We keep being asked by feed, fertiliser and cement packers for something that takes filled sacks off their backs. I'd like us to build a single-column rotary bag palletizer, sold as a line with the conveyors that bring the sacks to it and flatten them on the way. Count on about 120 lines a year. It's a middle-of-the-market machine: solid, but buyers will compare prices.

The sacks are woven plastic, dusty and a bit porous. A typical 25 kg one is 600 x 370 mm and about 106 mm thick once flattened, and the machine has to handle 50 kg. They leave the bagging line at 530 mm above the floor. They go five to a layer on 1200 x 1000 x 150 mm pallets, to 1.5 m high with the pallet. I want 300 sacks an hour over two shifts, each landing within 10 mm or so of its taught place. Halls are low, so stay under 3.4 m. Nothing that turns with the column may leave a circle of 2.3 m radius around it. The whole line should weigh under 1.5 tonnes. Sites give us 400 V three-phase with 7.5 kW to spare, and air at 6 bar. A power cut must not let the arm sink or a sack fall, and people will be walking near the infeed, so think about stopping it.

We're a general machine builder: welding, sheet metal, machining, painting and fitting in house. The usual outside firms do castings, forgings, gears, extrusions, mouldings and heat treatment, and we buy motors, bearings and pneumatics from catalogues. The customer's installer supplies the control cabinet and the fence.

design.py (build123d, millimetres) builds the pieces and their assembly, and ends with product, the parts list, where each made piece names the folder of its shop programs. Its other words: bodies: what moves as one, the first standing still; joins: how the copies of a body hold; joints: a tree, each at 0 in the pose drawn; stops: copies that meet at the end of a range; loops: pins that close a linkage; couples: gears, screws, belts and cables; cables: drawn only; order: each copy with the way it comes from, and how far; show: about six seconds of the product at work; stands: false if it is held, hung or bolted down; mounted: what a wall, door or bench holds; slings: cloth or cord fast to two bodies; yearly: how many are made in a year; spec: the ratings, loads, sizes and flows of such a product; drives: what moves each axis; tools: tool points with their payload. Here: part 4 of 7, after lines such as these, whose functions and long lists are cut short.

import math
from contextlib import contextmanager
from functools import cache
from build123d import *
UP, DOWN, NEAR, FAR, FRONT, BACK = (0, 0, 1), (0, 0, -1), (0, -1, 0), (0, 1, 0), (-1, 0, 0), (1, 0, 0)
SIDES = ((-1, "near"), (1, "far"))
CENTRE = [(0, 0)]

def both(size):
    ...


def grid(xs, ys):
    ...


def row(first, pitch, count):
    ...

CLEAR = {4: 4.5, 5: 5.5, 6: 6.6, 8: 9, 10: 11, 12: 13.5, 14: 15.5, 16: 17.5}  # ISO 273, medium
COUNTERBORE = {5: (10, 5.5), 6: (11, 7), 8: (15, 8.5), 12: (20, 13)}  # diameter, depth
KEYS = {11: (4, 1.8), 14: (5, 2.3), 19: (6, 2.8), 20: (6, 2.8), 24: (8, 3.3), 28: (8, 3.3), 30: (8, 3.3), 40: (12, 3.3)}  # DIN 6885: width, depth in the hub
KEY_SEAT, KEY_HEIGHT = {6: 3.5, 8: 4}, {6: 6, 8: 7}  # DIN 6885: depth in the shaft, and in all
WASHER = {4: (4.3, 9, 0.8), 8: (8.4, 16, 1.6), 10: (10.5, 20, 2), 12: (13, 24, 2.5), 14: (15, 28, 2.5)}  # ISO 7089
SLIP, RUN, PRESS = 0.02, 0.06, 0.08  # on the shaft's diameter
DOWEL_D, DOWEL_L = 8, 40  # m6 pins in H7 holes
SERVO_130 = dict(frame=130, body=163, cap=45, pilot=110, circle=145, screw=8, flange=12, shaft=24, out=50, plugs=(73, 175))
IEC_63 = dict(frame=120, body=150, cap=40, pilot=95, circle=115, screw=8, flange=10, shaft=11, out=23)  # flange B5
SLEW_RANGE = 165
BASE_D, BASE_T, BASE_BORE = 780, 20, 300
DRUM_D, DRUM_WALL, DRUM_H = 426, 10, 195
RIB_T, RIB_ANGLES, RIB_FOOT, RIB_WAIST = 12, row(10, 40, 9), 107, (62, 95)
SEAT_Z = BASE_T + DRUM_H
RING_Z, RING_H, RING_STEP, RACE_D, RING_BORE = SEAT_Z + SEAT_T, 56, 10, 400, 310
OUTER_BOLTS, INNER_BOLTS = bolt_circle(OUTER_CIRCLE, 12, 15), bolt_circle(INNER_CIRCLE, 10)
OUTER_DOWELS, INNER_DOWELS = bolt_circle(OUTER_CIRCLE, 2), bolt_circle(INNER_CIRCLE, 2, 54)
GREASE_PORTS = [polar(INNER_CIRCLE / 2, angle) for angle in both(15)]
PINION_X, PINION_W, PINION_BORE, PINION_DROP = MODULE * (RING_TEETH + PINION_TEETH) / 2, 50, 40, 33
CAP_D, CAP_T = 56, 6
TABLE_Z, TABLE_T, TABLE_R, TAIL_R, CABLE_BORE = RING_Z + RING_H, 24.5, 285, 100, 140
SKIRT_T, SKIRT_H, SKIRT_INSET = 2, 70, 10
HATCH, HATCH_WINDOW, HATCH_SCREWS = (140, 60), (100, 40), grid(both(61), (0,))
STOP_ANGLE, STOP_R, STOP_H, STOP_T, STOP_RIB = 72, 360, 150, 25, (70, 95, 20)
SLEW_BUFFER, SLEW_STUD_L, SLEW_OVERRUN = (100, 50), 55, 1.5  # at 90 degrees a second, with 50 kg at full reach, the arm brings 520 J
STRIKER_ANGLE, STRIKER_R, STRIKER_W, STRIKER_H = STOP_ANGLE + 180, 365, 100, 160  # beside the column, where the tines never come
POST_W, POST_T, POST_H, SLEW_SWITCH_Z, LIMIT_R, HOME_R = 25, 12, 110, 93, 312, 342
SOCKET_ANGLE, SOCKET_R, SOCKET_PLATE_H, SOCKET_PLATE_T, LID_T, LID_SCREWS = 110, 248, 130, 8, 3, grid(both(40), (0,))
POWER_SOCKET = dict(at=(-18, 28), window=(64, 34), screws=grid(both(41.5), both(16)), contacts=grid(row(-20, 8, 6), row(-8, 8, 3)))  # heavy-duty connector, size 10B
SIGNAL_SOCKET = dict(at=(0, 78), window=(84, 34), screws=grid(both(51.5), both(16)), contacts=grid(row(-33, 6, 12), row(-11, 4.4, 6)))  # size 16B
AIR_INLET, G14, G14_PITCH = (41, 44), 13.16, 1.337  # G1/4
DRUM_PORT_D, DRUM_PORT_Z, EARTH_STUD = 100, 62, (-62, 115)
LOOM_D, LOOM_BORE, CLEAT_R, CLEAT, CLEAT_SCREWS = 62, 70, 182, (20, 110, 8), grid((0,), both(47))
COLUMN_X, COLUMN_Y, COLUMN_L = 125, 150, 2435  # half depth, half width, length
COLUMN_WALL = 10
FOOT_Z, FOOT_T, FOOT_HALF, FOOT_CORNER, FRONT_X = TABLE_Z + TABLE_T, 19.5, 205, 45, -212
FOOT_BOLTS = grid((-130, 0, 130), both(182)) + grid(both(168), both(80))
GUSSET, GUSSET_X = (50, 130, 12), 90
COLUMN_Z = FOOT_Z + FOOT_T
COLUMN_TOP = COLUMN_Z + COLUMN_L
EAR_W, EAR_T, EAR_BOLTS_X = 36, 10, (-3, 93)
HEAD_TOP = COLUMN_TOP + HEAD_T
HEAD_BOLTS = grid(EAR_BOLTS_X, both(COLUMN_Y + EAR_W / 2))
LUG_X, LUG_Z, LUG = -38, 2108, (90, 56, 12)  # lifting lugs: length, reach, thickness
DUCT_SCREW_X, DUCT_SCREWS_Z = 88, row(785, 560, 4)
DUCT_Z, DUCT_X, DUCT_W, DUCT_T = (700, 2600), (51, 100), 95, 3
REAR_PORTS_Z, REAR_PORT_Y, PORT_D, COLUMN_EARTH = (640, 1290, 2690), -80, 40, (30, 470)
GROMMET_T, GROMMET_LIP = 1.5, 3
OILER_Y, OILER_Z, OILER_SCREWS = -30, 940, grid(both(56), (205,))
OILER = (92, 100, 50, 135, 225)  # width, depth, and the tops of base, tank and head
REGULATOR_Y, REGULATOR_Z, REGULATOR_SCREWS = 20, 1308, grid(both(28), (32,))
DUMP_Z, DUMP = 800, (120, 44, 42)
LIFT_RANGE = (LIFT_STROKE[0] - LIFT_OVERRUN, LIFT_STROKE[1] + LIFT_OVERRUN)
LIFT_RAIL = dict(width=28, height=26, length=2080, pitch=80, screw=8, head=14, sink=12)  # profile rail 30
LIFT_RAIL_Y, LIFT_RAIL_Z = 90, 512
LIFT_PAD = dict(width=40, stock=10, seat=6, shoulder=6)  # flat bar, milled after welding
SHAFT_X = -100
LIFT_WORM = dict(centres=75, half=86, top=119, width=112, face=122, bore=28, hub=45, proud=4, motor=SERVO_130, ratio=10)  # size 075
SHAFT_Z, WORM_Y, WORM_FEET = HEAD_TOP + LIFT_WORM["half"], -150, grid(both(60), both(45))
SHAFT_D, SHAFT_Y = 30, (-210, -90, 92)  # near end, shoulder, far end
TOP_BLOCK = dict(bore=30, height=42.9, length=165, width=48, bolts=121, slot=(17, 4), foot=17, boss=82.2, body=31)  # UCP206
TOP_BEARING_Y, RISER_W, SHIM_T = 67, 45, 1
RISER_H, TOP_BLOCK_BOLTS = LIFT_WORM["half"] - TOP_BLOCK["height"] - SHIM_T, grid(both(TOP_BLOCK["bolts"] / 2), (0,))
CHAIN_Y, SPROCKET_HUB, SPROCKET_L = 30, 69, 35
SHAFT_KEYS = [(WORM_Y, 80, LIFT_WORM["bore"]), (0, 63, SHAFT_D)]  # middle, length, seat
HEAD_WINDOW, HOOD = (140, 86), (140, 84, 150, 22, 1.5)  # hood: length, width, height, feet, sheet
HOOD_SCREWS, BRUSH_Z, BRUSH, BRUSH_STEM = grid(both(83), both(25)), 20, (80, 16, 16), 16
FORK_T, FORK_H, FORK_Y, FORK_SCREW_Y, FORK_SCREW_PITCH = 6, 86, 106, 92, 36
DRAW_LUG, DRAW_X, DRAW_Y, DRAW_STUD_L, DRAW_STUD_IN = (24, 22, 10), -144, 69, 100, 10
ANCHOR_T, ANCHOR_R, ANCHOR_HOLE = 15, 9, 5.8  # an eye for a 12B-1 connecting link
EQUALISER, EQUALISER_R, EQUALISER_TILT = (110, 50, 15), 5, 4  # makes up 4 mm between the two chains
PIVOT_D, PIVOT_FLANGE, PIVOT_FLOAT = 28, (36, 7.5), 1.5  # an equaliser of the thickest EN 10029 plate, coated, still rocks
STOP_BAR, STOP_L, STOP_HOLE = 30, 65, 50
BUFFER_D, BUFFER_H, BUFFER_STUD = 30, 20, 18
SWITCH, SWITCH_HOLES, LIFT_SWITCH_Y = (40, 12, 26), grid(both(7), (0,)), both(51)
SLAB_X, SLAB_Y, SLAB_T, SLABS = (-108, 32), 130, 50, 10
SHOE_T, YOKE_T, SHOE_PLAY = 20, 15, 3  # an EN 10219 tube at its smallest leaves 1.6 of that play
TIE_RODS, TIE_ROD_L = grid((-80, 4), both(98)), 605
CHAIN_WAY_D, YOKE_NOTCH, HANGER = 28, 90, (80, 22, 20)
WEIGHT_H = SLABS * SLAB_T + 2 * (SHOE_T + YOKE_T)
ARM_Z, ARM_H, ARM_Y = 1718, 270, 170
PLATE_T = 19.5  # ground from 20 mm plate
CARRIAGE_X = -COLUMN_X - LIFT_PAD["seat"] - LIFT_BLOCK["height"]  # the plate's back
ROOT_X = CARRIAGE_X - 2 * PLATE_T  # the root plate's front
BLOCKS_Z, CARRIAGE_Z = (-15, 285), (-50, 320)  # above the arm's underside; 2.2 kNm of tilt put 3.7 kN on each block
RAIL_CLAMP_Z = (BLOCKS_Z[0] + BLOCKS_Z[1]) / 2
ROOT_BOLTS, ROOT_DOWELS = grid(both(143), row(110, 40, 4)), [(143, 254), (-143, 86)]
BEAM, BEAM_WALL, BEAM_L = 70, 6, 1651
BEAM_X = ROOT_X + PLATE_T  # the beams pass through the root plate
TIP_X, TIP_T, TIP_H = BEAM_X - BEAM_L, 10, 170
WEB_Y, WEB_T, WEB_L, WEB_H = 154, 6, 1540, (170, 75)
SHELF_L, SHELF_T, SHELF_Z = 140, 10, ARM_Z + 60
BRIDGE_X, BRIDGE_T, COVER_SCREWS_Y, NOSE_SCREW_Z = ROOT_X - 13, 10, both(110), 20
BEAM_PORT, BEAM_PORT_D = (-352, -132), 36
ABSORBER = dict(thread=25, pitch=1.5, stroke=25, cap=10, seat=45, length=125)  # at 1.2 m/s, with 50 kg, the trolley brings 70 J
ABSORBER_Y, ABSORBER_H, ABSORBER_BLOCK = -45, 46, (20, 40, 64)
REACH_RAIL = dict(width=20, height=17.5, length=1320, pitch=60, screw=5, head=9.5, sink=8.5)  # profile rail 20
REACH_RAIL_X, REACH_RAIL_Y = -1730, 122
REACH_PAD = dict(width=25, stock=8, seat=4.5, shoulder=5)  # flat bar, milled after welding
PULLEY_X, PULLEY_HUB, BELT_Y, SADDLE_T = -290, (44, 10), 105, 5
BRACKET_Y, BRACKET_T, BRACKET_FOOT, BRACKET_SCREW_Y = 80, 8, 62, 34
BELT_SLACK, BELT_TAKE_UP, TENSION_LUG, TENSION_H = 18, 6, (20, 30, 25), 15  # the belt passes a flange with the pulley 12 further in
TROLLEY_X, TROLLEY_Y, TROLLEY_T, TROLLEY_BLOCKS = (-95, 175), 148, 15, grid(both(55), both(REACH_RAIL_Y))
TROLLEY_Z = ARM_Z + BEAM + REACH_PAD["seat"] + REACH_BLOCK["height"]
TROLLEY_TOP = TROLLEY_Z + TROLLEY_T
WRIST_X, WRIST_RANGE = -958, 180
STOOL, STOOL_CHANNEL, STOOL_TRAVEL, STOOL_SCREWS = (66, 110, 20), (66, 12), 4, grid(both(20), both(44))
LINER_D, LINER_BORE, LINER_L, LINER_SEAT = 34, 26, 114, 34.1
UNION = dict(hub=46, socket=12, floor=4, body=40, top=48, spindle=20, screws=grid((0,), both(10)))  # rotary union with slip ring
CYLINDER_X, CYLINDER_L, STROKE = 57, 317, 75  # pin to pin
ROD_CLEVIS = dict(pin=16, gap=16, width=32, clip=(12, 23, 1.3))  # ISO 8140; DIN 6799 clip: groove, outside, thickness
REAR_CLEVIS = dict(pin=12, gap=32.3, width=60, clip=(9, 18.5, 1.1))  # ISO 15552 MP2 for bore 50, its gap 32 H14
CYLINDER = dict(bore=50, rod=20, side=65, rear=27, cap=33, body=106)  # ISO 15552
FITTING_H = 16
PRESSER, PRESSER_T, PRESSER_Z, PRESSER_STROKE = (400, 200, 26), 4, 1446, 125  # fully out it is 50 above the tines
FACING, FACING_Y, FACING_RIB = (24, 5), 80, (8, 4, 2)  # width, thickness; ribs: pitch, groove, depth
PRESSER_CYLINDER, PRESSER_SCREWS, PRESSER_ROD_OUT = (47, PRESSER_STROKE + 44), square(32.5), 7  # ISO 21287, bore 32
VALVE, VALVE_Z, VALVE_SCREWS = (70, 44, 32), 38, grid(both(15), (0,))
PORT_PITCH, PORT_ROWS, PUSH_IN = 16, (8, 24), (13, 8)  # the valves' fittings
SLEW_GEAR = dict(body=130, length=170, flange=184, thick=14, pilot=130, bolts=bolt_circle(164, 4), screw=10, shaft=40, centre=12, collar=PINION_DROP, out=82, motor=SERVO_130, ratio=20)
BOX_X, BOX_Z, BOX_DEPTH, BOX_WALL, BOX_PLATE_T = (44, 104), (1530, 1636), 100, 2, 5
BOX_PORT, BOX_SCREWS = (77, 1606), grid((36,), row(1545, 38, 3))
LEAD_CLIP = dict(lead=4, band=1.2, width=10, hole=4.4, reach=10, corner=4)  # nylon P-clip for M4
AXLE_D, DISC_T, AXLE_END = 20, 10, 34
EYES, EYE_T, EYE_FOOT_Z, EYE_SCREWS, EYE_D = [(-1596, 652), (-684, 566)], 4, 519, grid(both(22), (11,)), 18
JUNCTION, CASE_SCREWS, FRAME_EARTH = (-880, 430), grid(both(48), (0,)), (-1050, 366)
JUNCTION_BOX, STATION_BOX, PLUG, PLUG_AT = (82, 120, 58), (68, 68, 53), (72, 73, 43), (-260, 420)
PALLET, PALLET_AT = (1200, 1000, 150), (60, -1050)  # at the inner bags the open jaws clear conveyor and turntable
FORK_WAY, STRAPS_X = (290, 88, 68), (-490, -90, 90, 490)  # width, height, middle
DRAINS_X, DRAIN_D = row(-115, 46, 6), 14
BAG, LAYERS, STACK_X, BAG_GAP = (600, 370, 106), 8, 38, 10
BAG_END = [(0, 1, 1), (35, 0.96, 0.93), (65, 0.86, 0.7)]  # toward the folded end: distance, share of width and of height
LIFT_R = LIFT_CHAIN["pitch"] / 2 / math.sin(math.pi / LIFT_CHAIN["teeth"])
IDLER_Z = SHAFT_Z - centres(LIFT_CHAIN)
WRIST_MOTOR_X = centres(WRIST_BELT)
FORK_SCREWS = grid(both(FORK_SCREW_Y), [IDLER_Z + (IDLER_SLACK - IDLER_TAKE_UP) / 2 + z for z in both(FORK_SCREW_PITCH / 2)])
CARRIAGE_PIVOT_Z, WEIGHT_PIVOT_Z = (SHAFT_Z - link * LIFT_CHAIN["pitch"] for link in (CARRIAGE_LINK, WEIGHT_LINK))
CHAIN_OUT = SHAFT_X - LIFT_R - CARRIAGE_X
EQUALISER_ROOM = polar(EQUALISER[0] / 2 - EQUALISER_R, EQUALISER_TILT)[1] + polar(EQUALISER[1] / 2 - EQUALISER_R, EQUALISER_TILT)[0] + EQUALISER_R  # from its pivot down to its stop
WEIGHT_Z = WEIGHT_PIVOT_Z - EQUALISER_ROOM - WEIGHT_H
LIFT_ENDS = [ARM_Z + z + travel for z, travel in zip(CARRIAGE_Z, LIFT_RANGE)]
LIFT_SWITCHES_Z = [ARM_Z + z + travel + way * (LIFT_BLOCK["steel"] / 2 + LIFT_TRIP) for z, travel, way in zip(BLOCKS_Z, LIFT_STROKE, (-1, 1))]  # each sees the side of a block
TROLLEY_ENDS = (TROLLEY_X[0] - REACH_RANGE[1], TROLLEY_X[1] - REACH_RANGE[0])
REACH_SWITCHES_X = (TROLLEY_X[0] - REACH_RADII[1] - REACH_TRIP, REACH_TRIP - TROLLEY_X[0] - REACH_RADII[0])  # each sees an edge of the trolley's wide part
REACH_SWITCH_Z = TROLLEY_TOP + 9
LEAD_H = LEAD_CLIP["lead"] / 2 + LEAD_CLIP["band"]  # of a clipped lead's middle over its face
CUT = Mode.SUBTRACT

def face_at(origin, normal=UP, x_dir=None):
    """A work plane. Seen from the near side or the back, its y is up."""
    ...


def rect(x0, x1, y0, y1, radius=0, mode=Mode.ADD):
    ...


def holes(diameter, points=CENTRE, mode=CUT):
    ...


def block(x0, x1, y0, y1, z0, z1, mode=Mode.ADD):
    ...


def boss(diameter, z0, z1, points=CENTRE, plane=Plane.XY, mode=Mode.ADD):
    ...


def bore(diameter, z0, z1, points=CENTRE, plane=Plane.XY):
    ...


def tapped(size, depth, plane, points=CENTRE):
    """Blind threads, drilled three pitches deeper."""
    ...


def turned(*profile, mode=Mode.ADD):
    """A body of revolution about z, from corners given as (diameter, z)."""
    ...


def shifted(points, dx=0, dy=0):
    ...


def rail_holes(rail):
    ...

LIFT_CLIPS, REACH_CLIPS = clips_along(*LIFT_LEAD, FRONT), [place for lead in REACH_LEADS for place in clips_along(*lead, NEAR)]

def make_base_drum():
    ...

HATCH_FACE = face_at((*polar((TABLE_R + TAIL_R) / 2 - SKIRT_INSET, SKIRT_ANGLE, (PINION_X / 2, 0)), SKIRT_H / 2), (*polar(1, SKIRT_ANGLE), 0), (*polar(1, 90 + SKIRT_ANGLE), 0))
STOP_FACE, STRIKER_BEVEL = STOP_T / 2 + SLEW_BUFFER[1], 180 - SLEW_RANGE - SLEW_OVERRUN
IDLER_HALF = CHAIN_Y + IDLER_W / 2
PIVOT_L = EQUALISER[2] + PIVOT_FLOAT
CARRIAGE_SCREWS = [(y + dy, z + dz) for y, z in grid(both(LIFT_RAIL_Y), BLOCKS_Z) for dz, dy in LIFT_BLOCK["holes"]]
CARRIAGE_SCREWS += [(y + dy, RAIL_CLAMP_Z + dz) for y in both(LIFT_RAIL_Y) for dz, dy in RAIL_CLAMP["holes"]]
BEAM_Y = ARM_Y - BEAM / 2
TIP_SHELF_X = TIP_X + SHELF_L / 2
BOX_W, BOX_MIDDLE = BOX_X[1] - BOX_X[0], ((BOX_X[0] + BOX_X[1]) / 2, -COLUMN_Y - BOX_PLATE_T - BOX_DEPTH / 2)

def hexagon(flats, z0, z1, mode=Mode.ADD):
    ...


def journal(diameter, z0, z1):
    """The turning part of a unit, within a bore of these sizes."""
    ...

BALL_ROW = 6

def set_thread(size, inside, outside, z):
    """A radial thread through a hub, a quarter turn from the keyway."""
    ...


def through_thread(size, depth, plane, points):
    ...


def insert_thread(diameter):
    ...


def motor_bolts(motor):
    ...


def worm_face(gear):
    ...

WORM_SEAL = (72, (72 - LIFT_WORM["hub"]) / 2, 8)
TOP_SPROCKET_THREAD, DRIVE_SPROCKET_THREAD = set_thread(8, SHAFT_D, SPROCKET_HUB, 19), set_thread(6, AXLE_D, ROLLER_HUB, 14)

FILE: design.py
@cache
def make_loom_cleat():
    length, width, foot = CLEAT
    with BuildPart() as cleat:
        with BuildSketch(Plane.YZ):
            rect(*both(width / 2), 0, foot)
            rect(*both(LOOM_D / 2), 0, DRUM_PORT_Z)
            with Locations((0, DRUM_PORT_Z)):
                Circle(LOOM_D / 2 + foot)
                holes(LOOM_D)
        extrude(amount=length / 2, both=True)
        bore(CLEAR[6], 0, foot, CLEAT_SCREWS)
    return cleat.part


@cache
def make_edge_guard():
    """Lines the port in the base drum, whose origin it has."""
    port, inside, drum = ([(0, DRUM_PORT_Z)], Plane.YZ), DRUM_D - 2 * DRUM_WALL, make_base_drum()
    with BuildPart() as guard:
        boss(DRUM_D + 2 * GROMMET_T, 0, DRUM_H)
        bore(inside - 2 * GROMMET_T, 0, DRUM_H)
        boss(DRUM_PORT_D + 2 * GROMMET_LIP, 0, DRUM_D, *port, Mode.INTERSECT)
        bore(DRUM_PORT_D - 2 * GROMMET_T, 0, DRUM_D, *port)
        add(drum, mode=CUT)
    return guard.part


# ======== Bought: pneumatics

PISTON_Z = CYLINDER["rear"] + CYLINDER["cap"]
CYLINDER_END = CYLINDER["rear"] + CYLINDER["body"] + STROKE
CYLINDER_PORTS = (CYLINDER["rear"] + 15, CYLINDER_END - 15)


@cache
def make_jaw_cylinder():
    """The origin is the rear pin, which lies along x. The ports are toward +y."""
    side, rear, cap, pin = CYLINDER["side"], CYLINDER["rear"], CYLINDER["cap"], REAR_CLEVIS["pin"]
    with BuildPart() as barrel:
        for inset, z0, z1 in ((0, rear - 10, rear + cap), (3, rear, CYLINDER_END), (0, CYLINDER_END - cap, CYLINDER_END)):
            with BuildSketch(Plane.XY.offset(z0)):
                RectangleRounded(side - inset, side - inset, 7)
            extrude(amount=z1 - z0)
        boss(40, CYLINDER_END, CYLINDER_END + 28)
        with BuildSketch(Plane.YZ):  # rear clevis
            Circle(pin)
            rect(-pin, pin, 0, rear)
            holes(pin)
        extrude(amount=REAR_CLEVIS["width"] / 2, both=True)
        block(*both(REAR_CLEVIS["gap"] / 2), *both(rear), -rear, rear - 10, CUT)
        boss(14, -side / 2 - FITTING_H, 0, grid((0,), CYLINDER_PORTS), Plane.XZ)  # flow controls
        bore(CYLINDER["bore"], PISTON_Z, CYLINDER_END - cap)
        bore(CYLINDER["rod"], PISTON_Z, CYLINDER_L)
    return barrel.part


@cache
def make_jaw_piston():
    width = ROD_CLEVIS["width"]
    with BuildPart() as rod:
        boss(CYLINDER["bore"] - RUN, PISTON_Z, CYLINDER_END - CYLINDER["cap"] - STROKE)
        boss(CYLINDER["rod"] - RUN, PISTON_Z, CYLINDER_L - 64)
        hexagon(24, CYLINDER_L - 72, CYLINDER_L - 64)
        boss(26, CYLINDER_L - 64, CYLINDER_L - 40)
        with BuildSketch(Plane.YZ):  # rod clevis, ISO 8140
            rect(*both(width / 2), CYLINDER_L - 42, CYLINDER_L + 19, 6)
            holes(ROD_CLEVIS["pin"], [(0, CYLINDER_L)])
        extrude(amount=width / 2, both=True)
        block(*both(ROD_CLEVIS["gap"] / 2), *both(width), CYLINDER_L - 32, CYLINDER_L + 19, CUT)
    return rod.part


PRESSER_THREADS = (6, 18, face_at((0, 0, 0), DOWN), PRESSER_SCREWS)
PRESSER_ROD_THREAD = (8, 12, face_at((0, 0, -PRESSER_ROD_OUT), DOWN), CENTRE)
PRESSER_CAP, PRESSER_PORTS = 14, (22, PRESSER_CYLINDER[1] - 22)
PRESSER_PORT_X, PRESSER_PORT_Y = -12, -PRESSER_CYLINDER[0] / 2 - FITTING_H


@cache
def make_presser_cylinder():
    """The origin is on its seat, and the rod points down."""
    side, length = PRESSER_CYLINDER
    with BuildPart() as barrel:
        with BuildSketch():
            RectangleRounded(side, side, 5)
        extrude(amount=length)
        boss(12, 0, -PRESSER_PORT_Y, grid((PRESSER_PORT_X,), PRESSER_PORTS), Plane.XZ)  # flow controls
        bore(32, PRESSER_CAP, length - PRESSER_CAP)
        bore(12, 0, PRESSER_CAP)
        through_thread(*PRESSER_THREADS)
    return barrel.part


@cache
def make_presser_piston():
    top = PRESSER_CYLINDER[1] - PRESSER_CAP
    with BuildPart() as rod:
        boss(32 - RUN, PRESSER_CAP + PRESSER_STROKE, top)
        boss(12 - RUN, -PRESSER_ROD_OUT, top)
        tapped(*PRESSER_ROD_THREAD)
    return rod.part


@cache
def make_presser_facing():
    pitch, groove, depth = FACING_RIB
    with BuildPart() as strip:
        with BuildSketch():
            Rectangle(PRESSER[0], FACING[0])
        extrude(amount=FACING[1])
        with BuildSketch(Plane.XY.offset(FACING[1])):
            with GridLocations(pitch, 0, PRESSER[0] // pitch - 1, 1):
                Rectangle(groove, FACING[0])
        extrude(amount=-depth, mode=CUT)
    return strip.part


def valve_block(ports):
    length, height, thickness = VALVE
    with BuildPart() as valve:
        with BuildSketch():
            rect(*both(length / 2), -28, height - 28, 3)
            rect(length / 2 - 4, length / 2 + 28, -24, 40, 3)  # coils and plug
            holes(CLEAR[4], VALVE_SCREWS)
        extrude(amount=thickness)
        boss(PUSH_IN[0], 28 - height - PUSH_IN[1], 28 - height, ports, Plane.XZ)
    return valve.part


@cache
def make_jaw_valves():
    """A station for each jaw, with its A and B ports; between them the supply comes in and goes on."""
    return valve_block(grid(row(-PORT_PITCH, PORT_PITCH, 3), PORT_ROWS))


@cache
def make_presser_valve():
    return valve_block([(-PORT_PITCH, PORT_ROWS[1]), *grid((PORT_PITCH,), PORT_ROWS)])


@cache
def make_dump_valve():
    """Three modules in a row. The origin is on the wall, behind the middle one."""
    length, height, depth = DUMP
    with BuildPart() as body:
        wall_bracket()
        block(*both(length / 2), *both(height / 2), 0, depth)
        boss(30, 0, depth + 22, [(length / 3, 0)])  # the knob that takes the padlock
        for x in (0, -length / 3):  # coil, pressure switch
            block(x - 15, x + 15, -15, 15, 0, depth + 22)
        boss(16, 0, 60, grid((0, length / 3), (depth / 2,)), Plane.XZ)  # silencers
    return body.part


UNION_THREADS, UNION_SET_THREAD = (4, 8, face_at((0, 0, UNION["top"])), UNION["screws"]), set_thread(5, LINER_D, UNION["hub"], -UNION["socket"] / 2)
UNION_RINGS = (UNION["spindle"] + BALL_ROW, 12, 32)


@cache
def make_union_body():
    """The origin is the top of the cable liner."""
    with BuildPart() as body:
        boss(UNION["body"], UNION["floor"] + 1, UNION["top"])
        bore(UNION["spindle"], 0, UNION_RINGS[1])
        bore(*UNION_RINGS)
        tapped(*UNION_THREADS)
    return body.part


@cache
def make_union_rotor():
    with BuildPart() as rotor:
        boss(UNION["hub"], -UNION["socket"], UNION["floor"])
        journal(UNION["spindle"], 0, UNION_RINGS[2])
        journal(*UNION_RINGS)
        bore(LINER_SEAT, -UNION["socket"], 0)
        through_thread(*UNION_SET_THREAD)
    return rotor.part


AIR_INLET_L = 24


@cache
def make_air_inlet():
    with BuildPart() as fitting:
        hexagon(19, 0, 8)
        boss(G14, -12, AIR_INLET_L)
        bore(8, -12, AIR_INLET_L)
    return fitting.part


EAR = 3  # the mounting ears of boxes and brackets
REGULATOR_AXIS, GAUGE_Z = 21, (40, 58)
GAUGE_THREAD = (10, 8, face_at((0, 0, GAUGE_Z[0])), CENTRE)  # M10 x 1


def wall_bracket():
    with BuildSketch() as ears:
        rect(-36, 36, 20, 42, 3)
        holes(CLEAR[6], REGULATOR_SCREWS)
    extrude(ears.sketch, EAR)


@cache
def make_filter_regulator():
    """The origin is on the wall, behind the gauge."""
    with BuildPart() as body:
        wall_bracket()
        block(-20, 20, -22, 26, 0, GAUGE_Z[0])
        for diameter, z0, z1 in ((30, 0, 58), (36, -78, 0), (12, -96, 0)):  # knob, bowl, drain
            boss(diameter, z0, z1, plane=face_at((0, 0, REGULATOR_AXIS), FAR))
        through_thread(*GAUGE_THREAD)
    return body.part


@cache
def make_pressure_gauge():
    with BuildPart() as gauge:
        turned((0, GAUGE_Z[0] - 7), (10, GAUGE_Z[0] - 7), (10, GAUGE_Z[0] + 6), (42, GAUGE_Z[0] + 6), (42, GAUGE_Z[1]), (38, GAUGE_Z[1]), (38, GAUGE_Z[1] - 2), (0, GAUGE_Z[1] - 2))
    return gauge.part


def oiler_tier(z0, z1, inset):
    width, depth = OILER[:2]
    with BuildSketch(Plane.XZ.offset(-z0)) as plan:
        rect(inset - width / 2, width / 2 - inset, inset, depth - inset, 6)
    extrude(plan.sketch, z0 - z1)


@cache
def make_oiler_head():
    with BuildPart() as head:
        with BuildSketch():
            with Locations((0, OILER_SCREWS[0][1])):
                RectangleRounded(OILER[0] + 40, 24, 3)
            holes(CLEAR[6], OILER_SCREWS)
        extrude(amount=EAR)
        oiler_tier(*OILER[3:], 0)
    return head.part


@cache
def make_oiler_tank():
    with BuildPart() as tank:
        oiler_tier(*OILER[2:4], 5)
    return tank.part


@cache
def make_oiler_base():
    with BuildPart() as base:
        oiler_tier(0, OILER[2], 1)
    return base.part


@cache
def make_chain_brush():
    """The origin is on the hood's inner wall; the bristles reach both chains."""
    width, height, reach = BRUSH
    with BuildPart() as brush:
        block(*both(width / 2), *both(height / 2), 0, reach / 2)
        block(*both(width / 2 - 1), *both(height / 2 - 2), 0, reach)
        boss(10, -BRUSH_STEM, 0)
        bore(2.5, -BRUSH_STEM, reach / 2)
    return brush.part


# ======== Bought: electrics

@cache
def make_limit_switch():
    length, width, height = SWITCH
    with BuildPart() as switch:
        with BuildSketch():
            RectangleRounded(length, width, 1.5)
            holes(CLEAR[4], SWITCH_HOLES)
        extrude(amount=height)
    return switch.part


@cache
def make_lead_clip():
    """The origin is under its screw, and the lead runs along x."""
    half, foot = LEAD_CLIP["width"] / 2, 2 * LEAD_CLIP["band"]
    with BuildPart() as clip:
        with BuildSketch(Plane.YZ):
            rect(-LEAD_CLIP["reach"], half, 0, foot)
            with Locations((-LEAD_CLIP["reach"], LEAD_H)):
                Circle(LEAD_H)
                holes(LEAD_CLIP["lead"])
        extrude(amount=half, both=True)
        fillet(edges().filter_by(Axis.Z).group_by(Axis.Y)[-1], LEAD_CLIP["corner"])
        bore(LEAD_CLIP["hole"], 0, foot)
    return clip.part


EYE_L = (-8, 52)


@cache
def make_photocell():
    with BuildPart() as cell:
        boss(EYE_D, *EYE_L)
        hexagon(24, 0, 4)
    return cell.part


SOCKET_H, SOCKET_BACK = 29, 12


def base_socket(sizes):
    length, width = sizes["window"]
    with BuildPart() as socket:
        with BuildSketch():
            RectangleRounded(length + 29, width + 9, 4)
            holes(CLEAR[4], sizes["screws"])
        extrude(amount=EAR)
        with BuildSketch():
            RectangleRounded(length + 8, width + 8, 5)
        extrude(amount=SOCKET_H)
        with BuildSketch(Plane.XY.offset(SOCKET_H)):
            RectangleRounded(length, width, 3)
            rect(-3, 3, width / 2 - 3, width, mode=CUT)  # its key
            holes(2.5, sizes["contacts"])
        extrude(amount=-12, mode=CUT)
        block(*both(length / 2 - 3), *both(width / 2 - 2), -SOCKET_BACK, 0)
    return socket.part


@cache
def make_power_socket():
    return base_socket(POWER_SOCKET)


@cache
def make_signal_socket():
    return base_socket(SIGNAL_SOCKET)


def wall_box(length, width, height):
    with BuildSketch() as ears:
        RectangleRounded(2 * CASE_SCREWS[1][0] + 14, 20, 4)
        holes(CLEAR[4], CASE_SCREWS)
    extrude(ears.sketch, EAR)
    for inset, z0, z1 in ((1, 0, height), (0, height - 14, height - 1)):  # box and lid
        with BuildSketch(Plane.XY.offset(z0)) as plan:
            RectangleRounded(length - 2 * inset, width - 2 * inset, 6 - inset)
        extrude(plan.sketch, z1 - z0)


@cache
def make_junction_box():
    with BuildPart() as box:
        wall_box(*JUNCTION_BOX)
    return box.part


@cache
def make_stop_station():
    with BuildPart() as box:
        wall_box(*STATION_BOX)
    return box.part


@cache
def make_stop_button():
    z = STATION_BOX[2]
    with BuildPart() as button:
        turned((0, z), (28, z), (28, z + 20), (40, z + 22), (40, z + 32), (26, z + 38), (0, z + 38))
    return button.part


@cache
def make_conveyor_plug():
    length, width, height = PLUG
    with BuildPart() as plug:
        with BuildSketch(Plane.YZ):
            RectangleRounded(width, height, 6)
        extrude(amount=length)
        boss(32, -25, 0, plane=Plane.YZ)
    return plug.part


# ======== What the machine works on

@cache
def make_pallet():
    length, width, height = PALLET
    with BuildPart() as pallet:
        with BuildSketch():
            RectangleRounded(length, width, 25)
        extrude(amount=height)
        for plane, spacing in ((Plane.XZ, length / 4), (Plane.YZ, width / 4)):  # fork openings
            with BuildSketch(plane):
                with Locations(*grid(both(spacing - 15), (FORK_WAY[2],))):
                    RectangleRounded(*FORK_WAY[:2], 12)
            extrude(amount=length, both=True, mode=CUT)
        with BuildSketch(Plane.XY.offset(height)):  # notches for straps
            with Locations(*grid(STRAPS_X, both(width / 2))):
                Rectangle(14, 30)
        extrude(amount=-22, mode=CUT)
        for x in both(length / 4 - 15):
            bore(DRAIN_D, 0, FORK_WAY[2], shifted(grid(DRAINS_X, both(width / 2 - 30)), x))
    return pallet.part


@cache
def make_bag():
    length, width, height = BAG
    with BuildPart() as bag:
        with BuildSketch(Plane.YZ):
            RectangleRounded(width, height, 0.4 * height)
        extrude(amount=length / 2 - BAG_END[-1][0], both=True)
        for end in (-1, 1):
            for x, narrow, flat in BAG_END:
                with BuildSketch(Plane.YZ.offset(end * (length / 2 - BAG_END[-1][0] + x))):
                    RectangleRounded(width * narrow, height * flat, 0.4 * height * flat ** 3)
            loft()
    return bag.part


# ======== Places, joins and order of assembly

PLACES, BODIES, JOINS, JOINTS, LOOPS, STANDARD = {}, {}, [], [], [], {}
ORDER = []
BENCHES = [ORDER]  # the steps in hand: those of the product, or of a group built aside
CAP, BUTTON, HEX, SET, ROD = ("Cap screw", "ISO4762"), ("Button screw", "ISO7380"), ("Hex bolt", "ISO4017"), ("Set screw", "ISO4026"), ("Threaded rod", "ROD")


def at(x, y, z, normal=UP, x_dir=None):
    return face_at((x, y, z), normal, x_dir).location


def point(place, *local):
    return [round(v, 3) for v in (place * Pos(*local)).position]


def heading(place, local=UP):
    return [round(v, 6) for v in (place * Pos(*local)).position - place.position]


def sideways(side):
    return (0, side, 0)


def copy_of(piece, body, place):
    PLACES.setdefault(piece, []).append(place)
    BODIES.setdefault(body, []).append(f"{piece}-{len(PLACES[piece])}")
    return BODIES[body][-1]


def put(copies, way=UP, travel=300, **how):
    if not BENCHES[-1]:
        how = {}
    elif not how:
        how = {"from": list(way), "travel": travel}
    BENCHES[-1].append({"put": copies, **how})


def fit(piece, body, place, way=UP, travel=300, weld=(), press=(), glue=(), **how):
    copy = copy_of(piece, body, place)
    put([copy], way, travel, **how)
    JOINS.extend([copy, other, kind] for kind, others in (("weld", weld), ("press", press), ("glue", glue)) for other in others)
    return copy


def unit(parts, way=UP, travel=300, **how):
    put([copy_of(*part) for part in parts], way, travel, **how)


@contextmanager
def group(name, way=UP, travel=300, **how):
    BENCHES.append([])
    yield
    steps = BENCHES.pop()
    BENCHES[-1].append({"group": name, "steps": steps})
    put([f"@{name}"], way, travel, **how)


def standard(piece, bought, body, seat, points, travel, **how):
    STANDARD[piece] = {"bought": bought, "material": "steel", **({"finish": "zinc steel"} if piece.startswith(BUTTON[0]) else {})}
    put([copy_of(piece, body, seat * Pos(*p)) for p in points], heading(seat), travel, **how)


def screws(kind, size, length, body, seat, points=CENTRE, washer=False, from_the_side=False, travel=None, **how):
    """The heads bear on the seat, and the screws go in along its z. Under an overhang they are brought from the side.
    Fixing screws that have no lock nut are set with medium thread locker."""
    if washer:
        seat = washers(size, body, seat, points)
    for batch in [[p] for p in points] if from_the_side else [points]:
        how = {"path": [heading(seat, (0, 0, length + 2)), heading(seat, batch[0])]} if from_the_side else how
        standard(f"{kind[0]} M{size}x{length}", f"{kind[1]} M{size}x{length}", body, seat, batch, travel or length + 2, **how)


def nuts(size, body, seat, points=CENTRE, travel=25, **how):
    standard(f"Nut M{size}", f"ISO4032 M{size}", body, seat, points, travel, **how)


def lock_nuts(size, body, seat, points=CENTRE, travel=25, **how):
    standard(f"Lock nut M{size}", f"ISO10511 M{size}", body, seat, points, travel, **how)


def clinch_nuts(size, body, sheet, seat, points):
    standard(f"Clinch nut M{size}", f"CLINCH M{size}", body, seat, points, 10)
    JOINS.extend([nut, sheet, "press"] for nut in BODIES[body][-len(points):])


def washers(size, body, seat, points):
    """Returns the seat on top of them."""
    standard(f"Washer M{size}", f"ISO7089 M{size}", body, seat, points, 20)
    return seat * Pos(0, 0, WASHER[size][2])


def lock(body, hub, thread, shaft, length, **how):
    """A set screw in a hub, its tip on the shaft."""
    size, _, plane, _ = thread
    screws(SET, size, length, body, hub * at(0, (shaft - SLIP) / 2 + length, plane.origin.Z, FAR), **how)


def key(body, shaft, diameter, middle, length):
    width = KEYS[diameter][0]
    seat = shaft * at(diameter / 2 - KEY_SEAT[width], 0, middle, BACK, UP)
    standard(f"Key {width}x{length}", f"parallel key DIN6885 A {width} x {KEY_HEIGHT[width]} x {length}, steel C45", body, seat, CENTRE, 20)


def bearing(housing, body, turning, place, way, travel, middle=0):
    """A housed bearing; returns the place of its inner ring."""
    ring = place * Pos(0, 0, middle)
    unit([(housing, body, place), (f"{housing} ring", turning, ring)], way, travel)
    return ring


def lock_ring(body, ring, diameter=AXLE_D):
    lock(body, ring, insert_thread(diameter), diameter, 6, path=[heading(ring, (0, 0.09 * diameter + 2.6, 0)), heading(ring, (0, 0, 8)), heading(ring, (0, 40, 0))])


def motor(name, sizes, body, rotor_body, place):
    parts = [(f"{name} motor", body, place), (f"{name} rotor", rotor_body, place)]
    unit(parts + [("Fan cowl", body, place)] * (sizes is IEC_63), heading(place), sizes["out"] + 20)
    screws(CAP, sizes["screw"], {4: 16, 5: 16, 8: 25}[sizes["screw"]], body, place * Pos(0, 0, sizes["flange"]), motor_bolts(sizes), from_the_side=sizes is IEC_63)


def limit_switch(body, place, way=None):
    fit("Limit switch", body, place, way or heading(place), 40)
    screws(CAP, 4, 35, body, place * Pos(0, 0, SWITCH[2]), SWITCH_HOLES)


def lead_clips(body, places):
    for place in places:
        fit("Lead clip", body, place, heading(place), 20)
        screws(CAP, 4, 8, body, place * Pos(0, 0, 2 * LEAD_CLIP["band"]), washer=True)


def buffer(body, place):
    fit("Buffer", body, place, heading(place), 30)


def joint(name, kind, on, where, axis, moves=None, **more):
    JOINTS.append({"name": name, "type": kind, "on": on, "moves": moves or name, "at": [round(v, 3) for v in where], "axis": list(axis), **more})


def spins(name, on, place):
    joint(name, "hinge", on, place.position, heading(place))


BUFFER_SEAT = at(STOP_BAR / 2, 0, STOP_HOLE, BACK)  # on a stop block
SOCKET_FACE = Rot(0, 0, SOCKET_ANGLE) * at(SOCKET_R + SOCKET_PLATE_T, 0, BASE_T, BACK)
SLEW_STOP = Rot(0, 0, STOP_ANGLE) * Pos(STOP_R, 0, BASE_T)
SLEW_SWITCHES = [Rot(0, 0, angle) * at(radius, y, BASE_T + SLEW_SWITCH_Z, BACK, UP)  # each looks up at the striker
                 for angle, radius, y in (*[(STOP_ANGLE, LIMIT_R, y) for y in both(STOP_FACE + SWITCH[1] / 2 + 1)], (STRIKER_ANGLE, HOME_R, 0))]


def build_base(body="base"):
    plate = fit("Base plate", body, at(0, 0, 0))
    bay = Rot(0, 0, SOCKET_ANGLE) * at(0, 0, BASE_T)
    drum = fit("Base drum", body, bay, weld=[plate])
    ribs = [fit("Base rib", body, Rot(0, 0, angle) * at(DRUM_D / 2, RIB_T / 2, BASE_T, NEAR), weld=[plate, drum]) for angle in RIB_ANGLES]
    fit("Socket plate", body, SOCKET_FACE * Pos(0, 0, -SOCKET_PLATE_T), heading(SOCKET_FACE), weld=[plate, *ribs[2:4]])
    seat = fit("Ring seat", body, at(0, 0, SEAT_Z), weld=[drum, *ribs])
    post = fit("Stop post", body, SLEW_STOP * at(0, STOP_T / 2, STOP_H, NEAR), weld=[plate])
    for side in (-1, 1):
        fit("Stop rib", body, SLEW_STOP * at(-side * STOP_RIB[2] / 2, side * STOP_T / 2, 0, (side, 0, 0), sideways(side)), weld=[plate, post])
    for switch in SLEW_SWITCHES:
        fit("Switch post", body, switch * at(-SLEW_SWITCH_Z, 0, -POST_T / 2, BACK, UP), weld=[plate])
    fit("Edge guard", body, bay, in_place="wound")  # a strip, pushed onto the edge all round
    fit("Loom cleat", body, bay * Pos(CLEAT_R, 0), path=[heading(bay, (-60, 0, 0)), [0, 0, 300]])
    screws(CAP, 6, 20, body, bay * Pos(CLEAT_R, 0, CLEAT[2]), CLEAT_SCREWS, travel=250)
    for piece, socket in (("Power socket", POWER_SOCKET), ("Signal socket", SIGNAL_SOCKET)):
        fit(piece, body, SOCKET_FACE * Pos(*socket["at"]), heading(SOCKET_FACE), 60)
        screws(CAP, 4, 10, body, SOCKET_FACE * Pos(*socket["at"], EAR), socket["screws"])
    screws(CAP, 6, 20, body, SOCKET_FACE, [EARTH_STUD])
    nuts(6, body, SOCKET_FACE * at(*EARTH_STUD, -SOCKET_PLATE_T, DOWN), path=[heading(SOCKET_FACE, move) for move in ((0, 0, -15), (0, 30, 0), (0, 0, 300))])
    fit("Air inlet", body, SOCKET_FACE * Pos(*AIR_INLET), heading(SOCKET_FACE), 60)
    lid = bay * at(SOCKET_R + SOCKET_PLATE_T / 2, 0, SOCKET_PLATE_H, UP, NEAR)
    fit("Socket lid", body, lid, heading(SOCKET_FACE), 100)  # bedded in sealant, as the leads in the ribs' corners are; it is left out
    screws(CAP, 4, 10, body, lid * Pos(0, 0, LID_T), LID_SCREWS)
    screws(ROD, 12, SLEW_STUD_L, body, SLEW_STOP * at(0, SLEW_STUD_L / 2, STOP_H, FAR))
    for place in SLEW_SWITCHES:
        limit_switch(body, place)
    for side in (-1, 1):
        place = SLEW_STOP * at(0, side * STOP_T / 2, STOP_H, sideways(side))
        fit("Slew buffer", body, place, heading(place), 30)
    for hole in OUTER_DOWELS:
        fit("Dowel", body, at(*hole, RING_Z - DOWEL_L / 2), press=[seat])
    unit([("Ring gear", body, at(0, 0, RING_Z)), ("Inner ring", "column", at(0, 0, RING_Z))])
    screws(CAP, 12, 55, body, at(0, 0, TABLE_Z - RING_STEP - COUNTERBORE[12][1]), OUTER_BOLTS)


SLEW_REDUCER = at(PINION_X, 0, FOOT_Z)
SLEW_MOTOR = SLEW_REDUCER * Pos(0, 0, SLEW_GEAR["length"])


def build_slew(body="column"):
    joint("slew", "hinge", "base", (0, 0, TABLE_Z), UP, body, range=list(both(SLEW_RANGE)))  # the limit switches trip just beyond, and then the striker meets a buffer
    for hole in INNER_DOWELS:  # the dowels of both rings fix the pinion's centre distance, and so its backlash
        fit("Dowel", body, at(*hole, TABLE_Z - DOWEL_L / 2), press=["Inner ring-1"])
    skirts = (at(0, 0, TABLE_Z - SKIRT_H), at(0, 0, TABLE_Z, DOWN))
    with group("turntable"):
        welded = [fit("Turntable", body, at(0, 0, TABLE_Z))]
        for (_, name), place in zip(SIDES, skirts):
            with group(f"{name} skirt", DOWN):
                welded.append(fit("Gear skirt", body, place, weld=welded))
                clinch_nuts(4, body, welded[-1], place * HATCH_FACE.location * at(0, 0, -SKIRT_T, DOWN), HATCH_SCREWS)
        fit("Striker", body, Rot(0, 0, STRIKER_ANGLE) * at(STRIKER_R, 0, TABLE_Z - STRIKER_H), DOWN, weld=welded[:1])
    screws(CAP, 12, 35, body, at(0, 0, FOOT_Z - COUNTERBORE[12][1]), INNER_BOLTS)
    for port in GREASE_PORTS:
        fit("Grease nipple", body, at(*port, FOOT_Z), UP, 30)
    with group("slew drive"):
        unit([("Slew reducer", body, SLEW_REDUCER), ("Slew reducer output", "slew pinion", SLEW_REDUCER), ("Slew reducer input", "slew rotor", SLEW_MOTOR)])
        pinion = SLEW_REDUCER * Pos(0, 0, -PINION_DROP - PINION_W)
        fit("Slew pinion", "slew pinion", pinion, DOWN, 80)
        fit("Pinion cap", "slew pinion", pinion * Pos(0, 0, -CAP_T), DOWN, 40)
        screws(CAP, 12, 30, "slew pinion", pinion * at(0, 0, -CAP_T, DOWN))
    screws(CAP, 10, 35, body, SLEW_REDUCER * Pos(0, 0, SLEW_GEAR["thick"]), SLEW_GEAR["bolts"])
    motor("Slew", SERVO_130, body, "slew rotor", SLEW_MOTOR)
    for hatch in [place * HATCH_FACE.location for place in skirts]:
        fit("Gear hatch", body, hatch, heading(hatch), 40)
        screws(CAP, 4, 8, body, hatch * Pos(0, 0, SKIRT_T), HATCH_SCREWS)
    spins("slew pinion", body, pinion)
    spins("slew rotor", body, SLEW_MOTOR)


LIFT_STOPS = [at(-COLUMN_X, 0, z + way * (BUFFER_H + STOP_BAR / 2), FRONT, (0, 0, -way)) for z, way in zip(LIFT_ENDS, (-1, 1))]
LIFT_SWITCHES = [at(-COLUMN_X, y, z, FRONT, UP) for y, z in zip(LIFT_SWITCH_Y, LIFT_SWITCHES_Z)]
OILER_PLACE, REGULATOR_PLACE, DUMP_PLACE = (at(COLUMN_X, y, z, BACK) for y, z in ((OILER_Y, OILER_Z), (REGULATOR_Y, REGULATOR_Z), (REGULATOR_Y, DUMP_Z)))


def build_column(body="column"):
    with group("column"):
        foot = fit("Foot flange", body, at(0, 0, FOOT_Z))
        column = fit("Column", body, at(0, 0, COLUMN_Z), weld=[foot])
        for side in (-1, 1):
            out = sideways(side)
            for x in both(GUSSET_X):
                fit("Gusset", body, at(x - side * GUSSET[2] / 2, side * COLUMN_Y, COLUMN_Z, (side, 0, 0), out), out, weld=[foot, column])
            fit("Head ear", body, at(0, side * (COLUMN_Y + EAR_W / 2), COLUMN_TOP - EAR_T), out, weld=[column])
            fit("Lifting lug", body, at(LUG_X - side * LUG[2] / 2, side * COLUMN_Y, LUG_Z, (side, 0, 0), out), out, weld=[column])
            fit("Lift rail pad", body, at(-COLUMN_X, side * LIFT_RAIL_Y, LIFT_RAIL_Z + LIFT_RAIL["length"] / 2, FRONT, (0, 0, side)), FRONT, weld=[column])
        for place in LIFT_STOPS:
            fit("Stop block", body, place, FRONT, weld=[column])
        with group("cable shield", UP, 2200):
            shield = fit("Cable shield", body, at(0, 0, DUCT_Z[0]))
            clinch_nuts(6, body, shield, at(DUCT_SCREW_X, COLUMN_WALL + DUCT_T - COLUMN_Y, 0, FAR, UP), grid(DUCT_SCREWS_Z, (0,)))
        screws(BUTTON, 6, 20, body, at(0, -COLUMN_Y, 0, NEAR), grid((DUCT_SCREW_X,), DUCT_SCREWS_Z))
        screws(CAP, 6, 10, body, at(COLUMN_X - COLUMN_WALL, *COLUMN_EARTH, FRONT), travel=300)
        fit("Loom grommet", body, at(0, 0, FOOT_Z), DOWN, 60)
    screws(CAP, 16, 40, body, at(0, 0, COLUMN_Z), FOOT_BOLTS, from_the_side=True)
    lead_clips(body, LIFT_CLIPS)  # before the rail clamps, which cover one of them
    for y in both(LIFT_RAIL_Y):
        rail = at(-COLUMN_X - LIFT_PAD["seat"], y, LIFT_RAIL_Z, FRONT, UP)
        fit("Lift rail", body, rail, FRONT, 100)
        screws(CAP, 8, 30, body, rail * Pos(0, 0, LIFT_RAIL["height"] - LIFT_RAIL["sink"]), grid(rail_holes(LIFT_RAIL), (0,)))
        for piece, z, turn in (("Lift block", BLOCKS_Z[0], 180), ("Rail clamp", RAIL_CLAMP_Z, 0), ("Lift block", BLOCKS_Z[1], 0)):  # the blocks' grease nipples point out from the carriage
            up = ARM_Z + z - LIFT_RAIL_Z
            fit(piece, "arm", rail * Pos(up, 0) * Rot(0, 0, turn), path=[[0, 0, LIFT_RAIL["length"] + 70 - up], [-150, 0, 0]])
    for stop, switch in zip(LIFT_STOPS, LIFT_SWITCHES):
        buffer(body, stop * BUFFER_SEAT)
        limit_switch(body, switch)
    for z in REAR_PORTS_Z:
        fit("Column grommet", body, at(COLUMN_X - COLUMN_WALL, REAR_PORT_Y, z, BACK), BACK, 40)
    with group("chain box", NEAR, 100):
        plate = fit("Chain box plate", body, at(BOX_PORT[0], -COLUMN_Y, BOX_PORT[1], NEAR))
        box = fit("Chain box", body, at(*BOX_MIDDLE, BOX_Z[0]), NEAR, weld=[plate])
        fit("Chain box lid", body, at(*BOX_MIDDLE, BOX_Z[1]), weld=[box])
    screws(BUTTON, 5, 12, body, at(0, -COLUMN_Y - BOX_PLATE_T, 0, NEAR), BOX_SCREWS)
    fit("Box grommet", body, at(BOX_PORT[0], COLUMN_WALL - COLUMN_Y, BOX_PORT[1], NEAR), path=[[0, -40, 0], [0, 0, -150]])
    for parts, place, points in ((("Oiler head", "Oiler tank", "Oiler base"), OILER_PLACE, OILER_SCREWS), (("Filter regulator", "Pressure gauge"), REGULATOR_PLACE, REGULATOR_SCREWS),
                                 (("Dump valve",), DUMP_PLACE, REGULATOR_SCREWS)):
        unit([(part, body, place) for part in parts], BACK, 100)
        screws(CAP, 6, 12, body, place * Pos(0, 0, EAR), points)


def build_equaliser(carrier, face):
    """The face is that of the plate which carries it, and looks at the chains."""
    body, out = f"{carrier} equaliser", heading(face)
    with group(body, out, 60):
        beam = fit("Equaliser", body, face)
        for x in both(CHAIN_Y):
            fit("Chain anchor", body, face * at(x - ANCHOR_T / 2, 0, CHAIN_OUT, BACK), out, 30, weld=[beam])
    fit("Equaliser bush", carrier, face, out, 40)
    screws(CAP, 16, 40, carrier, face * Pos(0, 0, PIVOT_L + PIVOT_FLANGE[1]))
    joint(body, "hinge", carrier, face.position, out, range=list(both(EQUALISER_TILT)), holds_by="load")


def build_counterweight(body="counterweight"):
    """It goes down the column with its four lengths of chain already linked on. To change them, its anchors are brought level with the upper window."""
    joint(body, "slide", "column", (SHAFT_X + LIFT_R, 0, WEIGHT_Z), UP, range=[-LIFT_RANGE[1], -LIFT_RANGE[0]])
    top = WEIGHT_Z + WEIGHT_H
    with group(body, UP, 2000):  # it stands on a fitter's prop, as the carriage does, until the chains are closed; the props are left out
        fit("Weight yoke", body, at(0, 0, WEIGHT_Z))
        z = WEIGHT_Z + YOKE_T
        for piece, thickness in [("Weight shoe", SHOE_T), *[("Weight slab", SLAB_T)] * SLABS, ("Weight shoe", SHOE_T)]:
            fit(piece, body, at(0, 0, z))
            z += thickness
        with group("top yoke"):
            yoke, face = fit("Weight yoke", body, at(0, 0, z)), at(SHAFT_X + LIFT_R + CHAIN_OUT, 0, WEIGHT_PIVOT_Z, FRONT, NEAR)
            fit("Weight hanger", body, face * Pos(0, 0, -HANGER[2]), weld=[yoke])
            build_equaliser(body, face)
        screws(ROD, 12, TIE_ROD_L, body, at(0, 0, (top + WEIGHT_Z + TIE_ROD_L) / 2), TIE_RODS)
        lock_nuts(12, body, at(0, 0, top), TIE_RODS)
        lock_nuts(12, body, at(0, 0, WEIGHT_Z, DOWN), TIE_RODS)


LIFT_GEARBOX = at(SHAFT_X, WORM_Y, SHAFT_Z, NEAR)
LIFT_MOTOR = LIFT_GEARBOX * worm_face(LIFT_WORM).location

def build_lift_drive(body="column", turning="top shaft"):
    """The shaft has two supports, 217 apart: the gearbox, which takes 1.3 kN of the chains' 4 kN, and a self-aligning pillow block."""
    with group("column head"):
        fit("Head plate", body, at(0, 0, COLUMN_TOP))
        fit("Bearing shim", body, at(SHAFT_X, TOP_BEARING_Y, HEAD_TOP))
        fit("Bearing riser", body, at(SHAFT_X, TOP_BEARING_Y, HEAD_TOP + SHIM_T))
        with group(turning):
            shaft = at(SHAFT_X, SHAFT_Y[0], SHAFT_Z, FAR, FRONT)
            fit("Top shaft", turning, shaft)
            key(turning, shaft, SHAFT_D, -SHAFT_Y[0], SHAFT_KEYS[1][1])
            for side in (-1, 1):
                hub = at(SHAFT_X, side * CHAIN_Y, SHAFT_Z, sideways(-side), FRONT)
                fit("Top sprocket", turning, hub, sideways(side))
                lock(turning, hub, TOP_SPROCKET_THREAD, SHAFT_D, 16)
            lock_ring(turning, bearing("Top pillow block", body, turning, at(SHAFT_X, TOP_BEARING_Y, SHAFT_Z, FAR, FRONT), FAR, 300), SHAFT_D)
            key(turning, shaft, LIFT_WORM["bore"], WORM_Y - SHAFT_Y[0], SHAFT_KEYS[0][1])
        screws(HEX, 14, 80, body, at(SHAFT_X, TOP_BEARING_Y, SHAFT_Z - TOP_BLOCK["height"] + TOP_BLOCK["foot"]), TOP_BLOCK_BOLTS, washer=True)
        seals = [("Gearbox seal", body, LIFT_GEARBOX * at(0, 0, way[2] * (LIFT_WORM["width"] / 2 - WORM_SEAL[2]), way)) for way in (UP, DOWN)]
        unit([("Lift gearbox", body, LIFT_GEARBOX), ("Lift worm wheel", turning, LIFT_GEARBOX * Rot(0, 0, 180)), ("Lift worm", "lift rotor", LIFT_MOTOR), *seals], NEAR, 200)
        screws(CAP, 10, 30, body, at(SHAFT_X, WORM_Y, COLUMN_TOP, DOWN), WORM_FEET)
    screws(HEX, 10, 40, body, at(0, 0, HEAD_TOP), HEAD_BOLTS)
    lock_nuts(10, body, at(0, 0, COLUMN_TOP - EAR_T, DOWN), HEAD_BOLTS)
    motor("Lift", SERVO_130, body, "lift rotor", LIFT_MOTOR)
    spins(turning, body, at(SHAFT_X, 0, SHAFT_Z, FAR))
    spins("lift rotor", body, LIFT_MOTOR)
    with group("chain idlers", FRONT, 200):
        fit("Idler axle", body, at(SHAFT_X, -IDLER_HALF, IDLER_Z, FAR))
        for side, name in SIDES:
            hub = at(SHAFT_X, side * CHAIN_Y, IDLER_Z, FAR)
            unit([("Sprocket sleeve", body, hub), ("Idler sprocket", f"{name} idler", hub)], sideways(side), 60)
            with group(f"{name} idler fork", sideways(side), 60):
                fork = fit("Idler fork", body, at(SHAFT_X, 0, IDLER_Z, (0, 0, side)))
                fit("Draw lug", body, at(-COLUMN_X - FORK_T, side * DRAW_Y, IDLER_Z - FORK_H / 2), FRONT, weld=[fork])
            screws(HEX, 10, 20, body, at(SHAFT_X, side * (IDLER_HALF + FORK_T), IDLER_Z, sideways(side)))
            spins(f"{name} idler", body, hub)
    screws(HEX, 8, 16, body, at(-COLUMN_X - FORK_T, 0, 0, FRONT, NEAR), FORK_SCREWS, washer=True)
    screws(ROD, 8, DRAW_STUD_L, body, at(DRAW_X, 0, COLUMN_Z - DRAW_STUD_IN + DRAW_STUD_L), grid((0,), both(DRAW_Y)))
    lock_nuts(8, body, at(DRAW_X, 0, IDLER_Z - FORK_H / 2 + DRAW_LUG[2]), grid((0,), both(DRAW_Y)))


BEAM_TOP = ARM_Z + BEAM
ABSORBERS = [at(x, ABSORBER_Y, SHELF_Z + ABSORBER_H, way) for x, way in zip(TROLLEY_ENDS, (BACK, FRONT))]
REACH_SWITCHES = [at(x, WEB_Y, REACH_SWITCH_Z, NEAR) for x in REACH_SWITCHES_X]
TENSION_Y = BRACKET_Y - BRACKET_T / 2
BRUSH_PLACE = at(SHAFT_X + HOOD[0] / 2, 0, HEAD_TOP + BRUSH_Z, FRONT)


def build_arm(body="arm"):
    # The lowest 280 mm of the stroke serve a pallet's first layers; over the conveyor the controller stops at the rollers.
    joint("lift", "slide", "column", (CARRIAGE_X, 0, ARM_Z), UP, body, range=list(LIFT_RANGE), after={"slew": -90})
    back = at(CARRIAGE_X, 0, ARM_Z, FRONT, NEAR)
    with group("carriage", FRONT, 100):
        carriage = fit("Carriage plate", body, back)
        fit("Equaliser stop", body, at(CARRIAGE_X + EQUALISER[2] / 2, 0, CARRIAGE_PIVOT_Z - EQUALISER_ROOM - EQUALISER[2] / 2, FAR), BACK, weld=[carriage])
        build_equaliser(body, at(CARRIAGE_X, 0, CARRIAGE_PIVOT_Z, BACK))
    screws(CAP, 8, 20, body, back * Pos(0, 0, PLATE_T - COUNTERBORE[8][1]), CARRIAGE_SCREWS)
    for y in both(CHAIN_Y):
        fit("Lift chain", "column", at(SHAFT_X, y, SHAFT_Z, NEAR, DOWN), in_place="threaded")
    with group("sprocket hood"):
        fit("Sprocket hood", "column", at(SHAFT_X, 0, HEAD_TOP))
        fit("Chain brush", "column", BRUSH_PLACE, path=[[-25, 0, 0], [0, 0, -60]])
        lock_nuts(10, "column", BRUSH_PLACE * at(0, 0, -HOOD[4], DOWN))
    screws(BUTTON, 5, 10, "column", at(SHAFT_X, 0, HEAD_TOP + HOOD[4]), HOOD_SCREWS)
    front = at(ROOT_X, 0, ARM_Z, BACK)
    for hole in ROOT_DOWELS:
        fit("Dowel", body, front * Pos(*hole), FRONT, 50, press=[carriage])
    with group("arm frame", FRONT, 100):
        root = fit("Root plate", body, front)
        beams = [fit(f"{name.title()} beam", body, at(BEAM_X, side * BEAM_Y, ARM_Z + BEAM / 2), sideways(side), weld=[root]) for side, name in SIDES]
        tip = fit("Tip plate", body, at(TIP_X - TIP_T, 0, ARM_Z, BACK), FRONT, weld=beams)
        shelves = [fit("Tip shelf", body, at(TIP_SHELF_X, 0, SHELF_Z - SHELF_T), weld=[tip, *beams]), fit("Root shelf", body, at(PULLEY_X, 0, SHELF_Z - SHELF_T), weld=beams)]
        webs = [fit("Arm web", body, at(ROOT_X, y, BEAM_TOP, NEAR), weld=[root, beam]) for y, beam in zip((-WEB_Y, WEB_Y + WEB_T), beams)]
        fit("Cover bridge", body, at(BRIDGE_X - BRIDGE_T / 2, 0, BEAM_TOP + WEB_H[0], BACK), weld=webs)
        for side, beam in zip((-1, 1), beams):
            fit("Reach rail pad", body, at(REACH_RAIL_X + REACH_RAIL["length"] / 2, side * REACH_RAIL_Y, BEAM_TOP, UP, (side, 0, 0)), weld=[beam])
        for place, under in zip(ABSORBERS, shelves):
            fit("Absorber block", body, at(*point(place, 0, 0, -ABSORBER["seat"] - ABSORBER_BLOCK[0] / 2)[:2], SHELF_Z), weld=[under])
        fit("Tension lug", body, at(TIP_X + SHELF_L - TENSION_LUG[0] / 2, TENSION_Y, SHELF_Z), weld=shelves[:1])
    screws(CAP, 12, 35, body, at(ROOT_X, 0, ARM_Z, FRONT, NEAR), ROOT_BOLTS, travel=200)
    fit("Beam grommet", body, at(*BEAM_PORT, BEAM_TOP - BEAM_WALL))
    for y in both(REACH_RAIL_Y):
        rail = at(REACH_RAIL_X, y, BEAM_TOP + REACH_PAD["seat"])
        fit("Reach rail", body, rail)
        screws(CAP, 5, 20, body, rail * Pos(0, 0, REACH_RAIL["height"] - REACH_RAIL["sink"]), grid(rail_holes(REACH_RAIL), (0,)))
    for x, y in shifted(TROLLEY_BLOCKS, WRIST_X):
        fit("Reach block", "trolley", at(x, y, BEAM_TOP + REACH_PAD["seat"], UP, (x - WRIST_X, 0, 0)), path=[[REACH_RAIL_X + REACH_RAIL["length"] + 45 - x, 0, 0], [0, 0, 250]])
    for absorber, switch in zip(ABSORBERS, REACH_SWITCHES):
        fit("Shock absorber", body, absorber, heading(absorber), ABSORBER["length"])
        limit_switch(body, switch, UP)


TROLLEY = at(WRIST_X, 0, TROLLEY_Z)
WRIST_MOTOR = at(WRIST_X + WRIST_MOTOR_X, 0, TROLLEY_TOP + STOOL_CHANNEL[1], DOWN, FRONT)
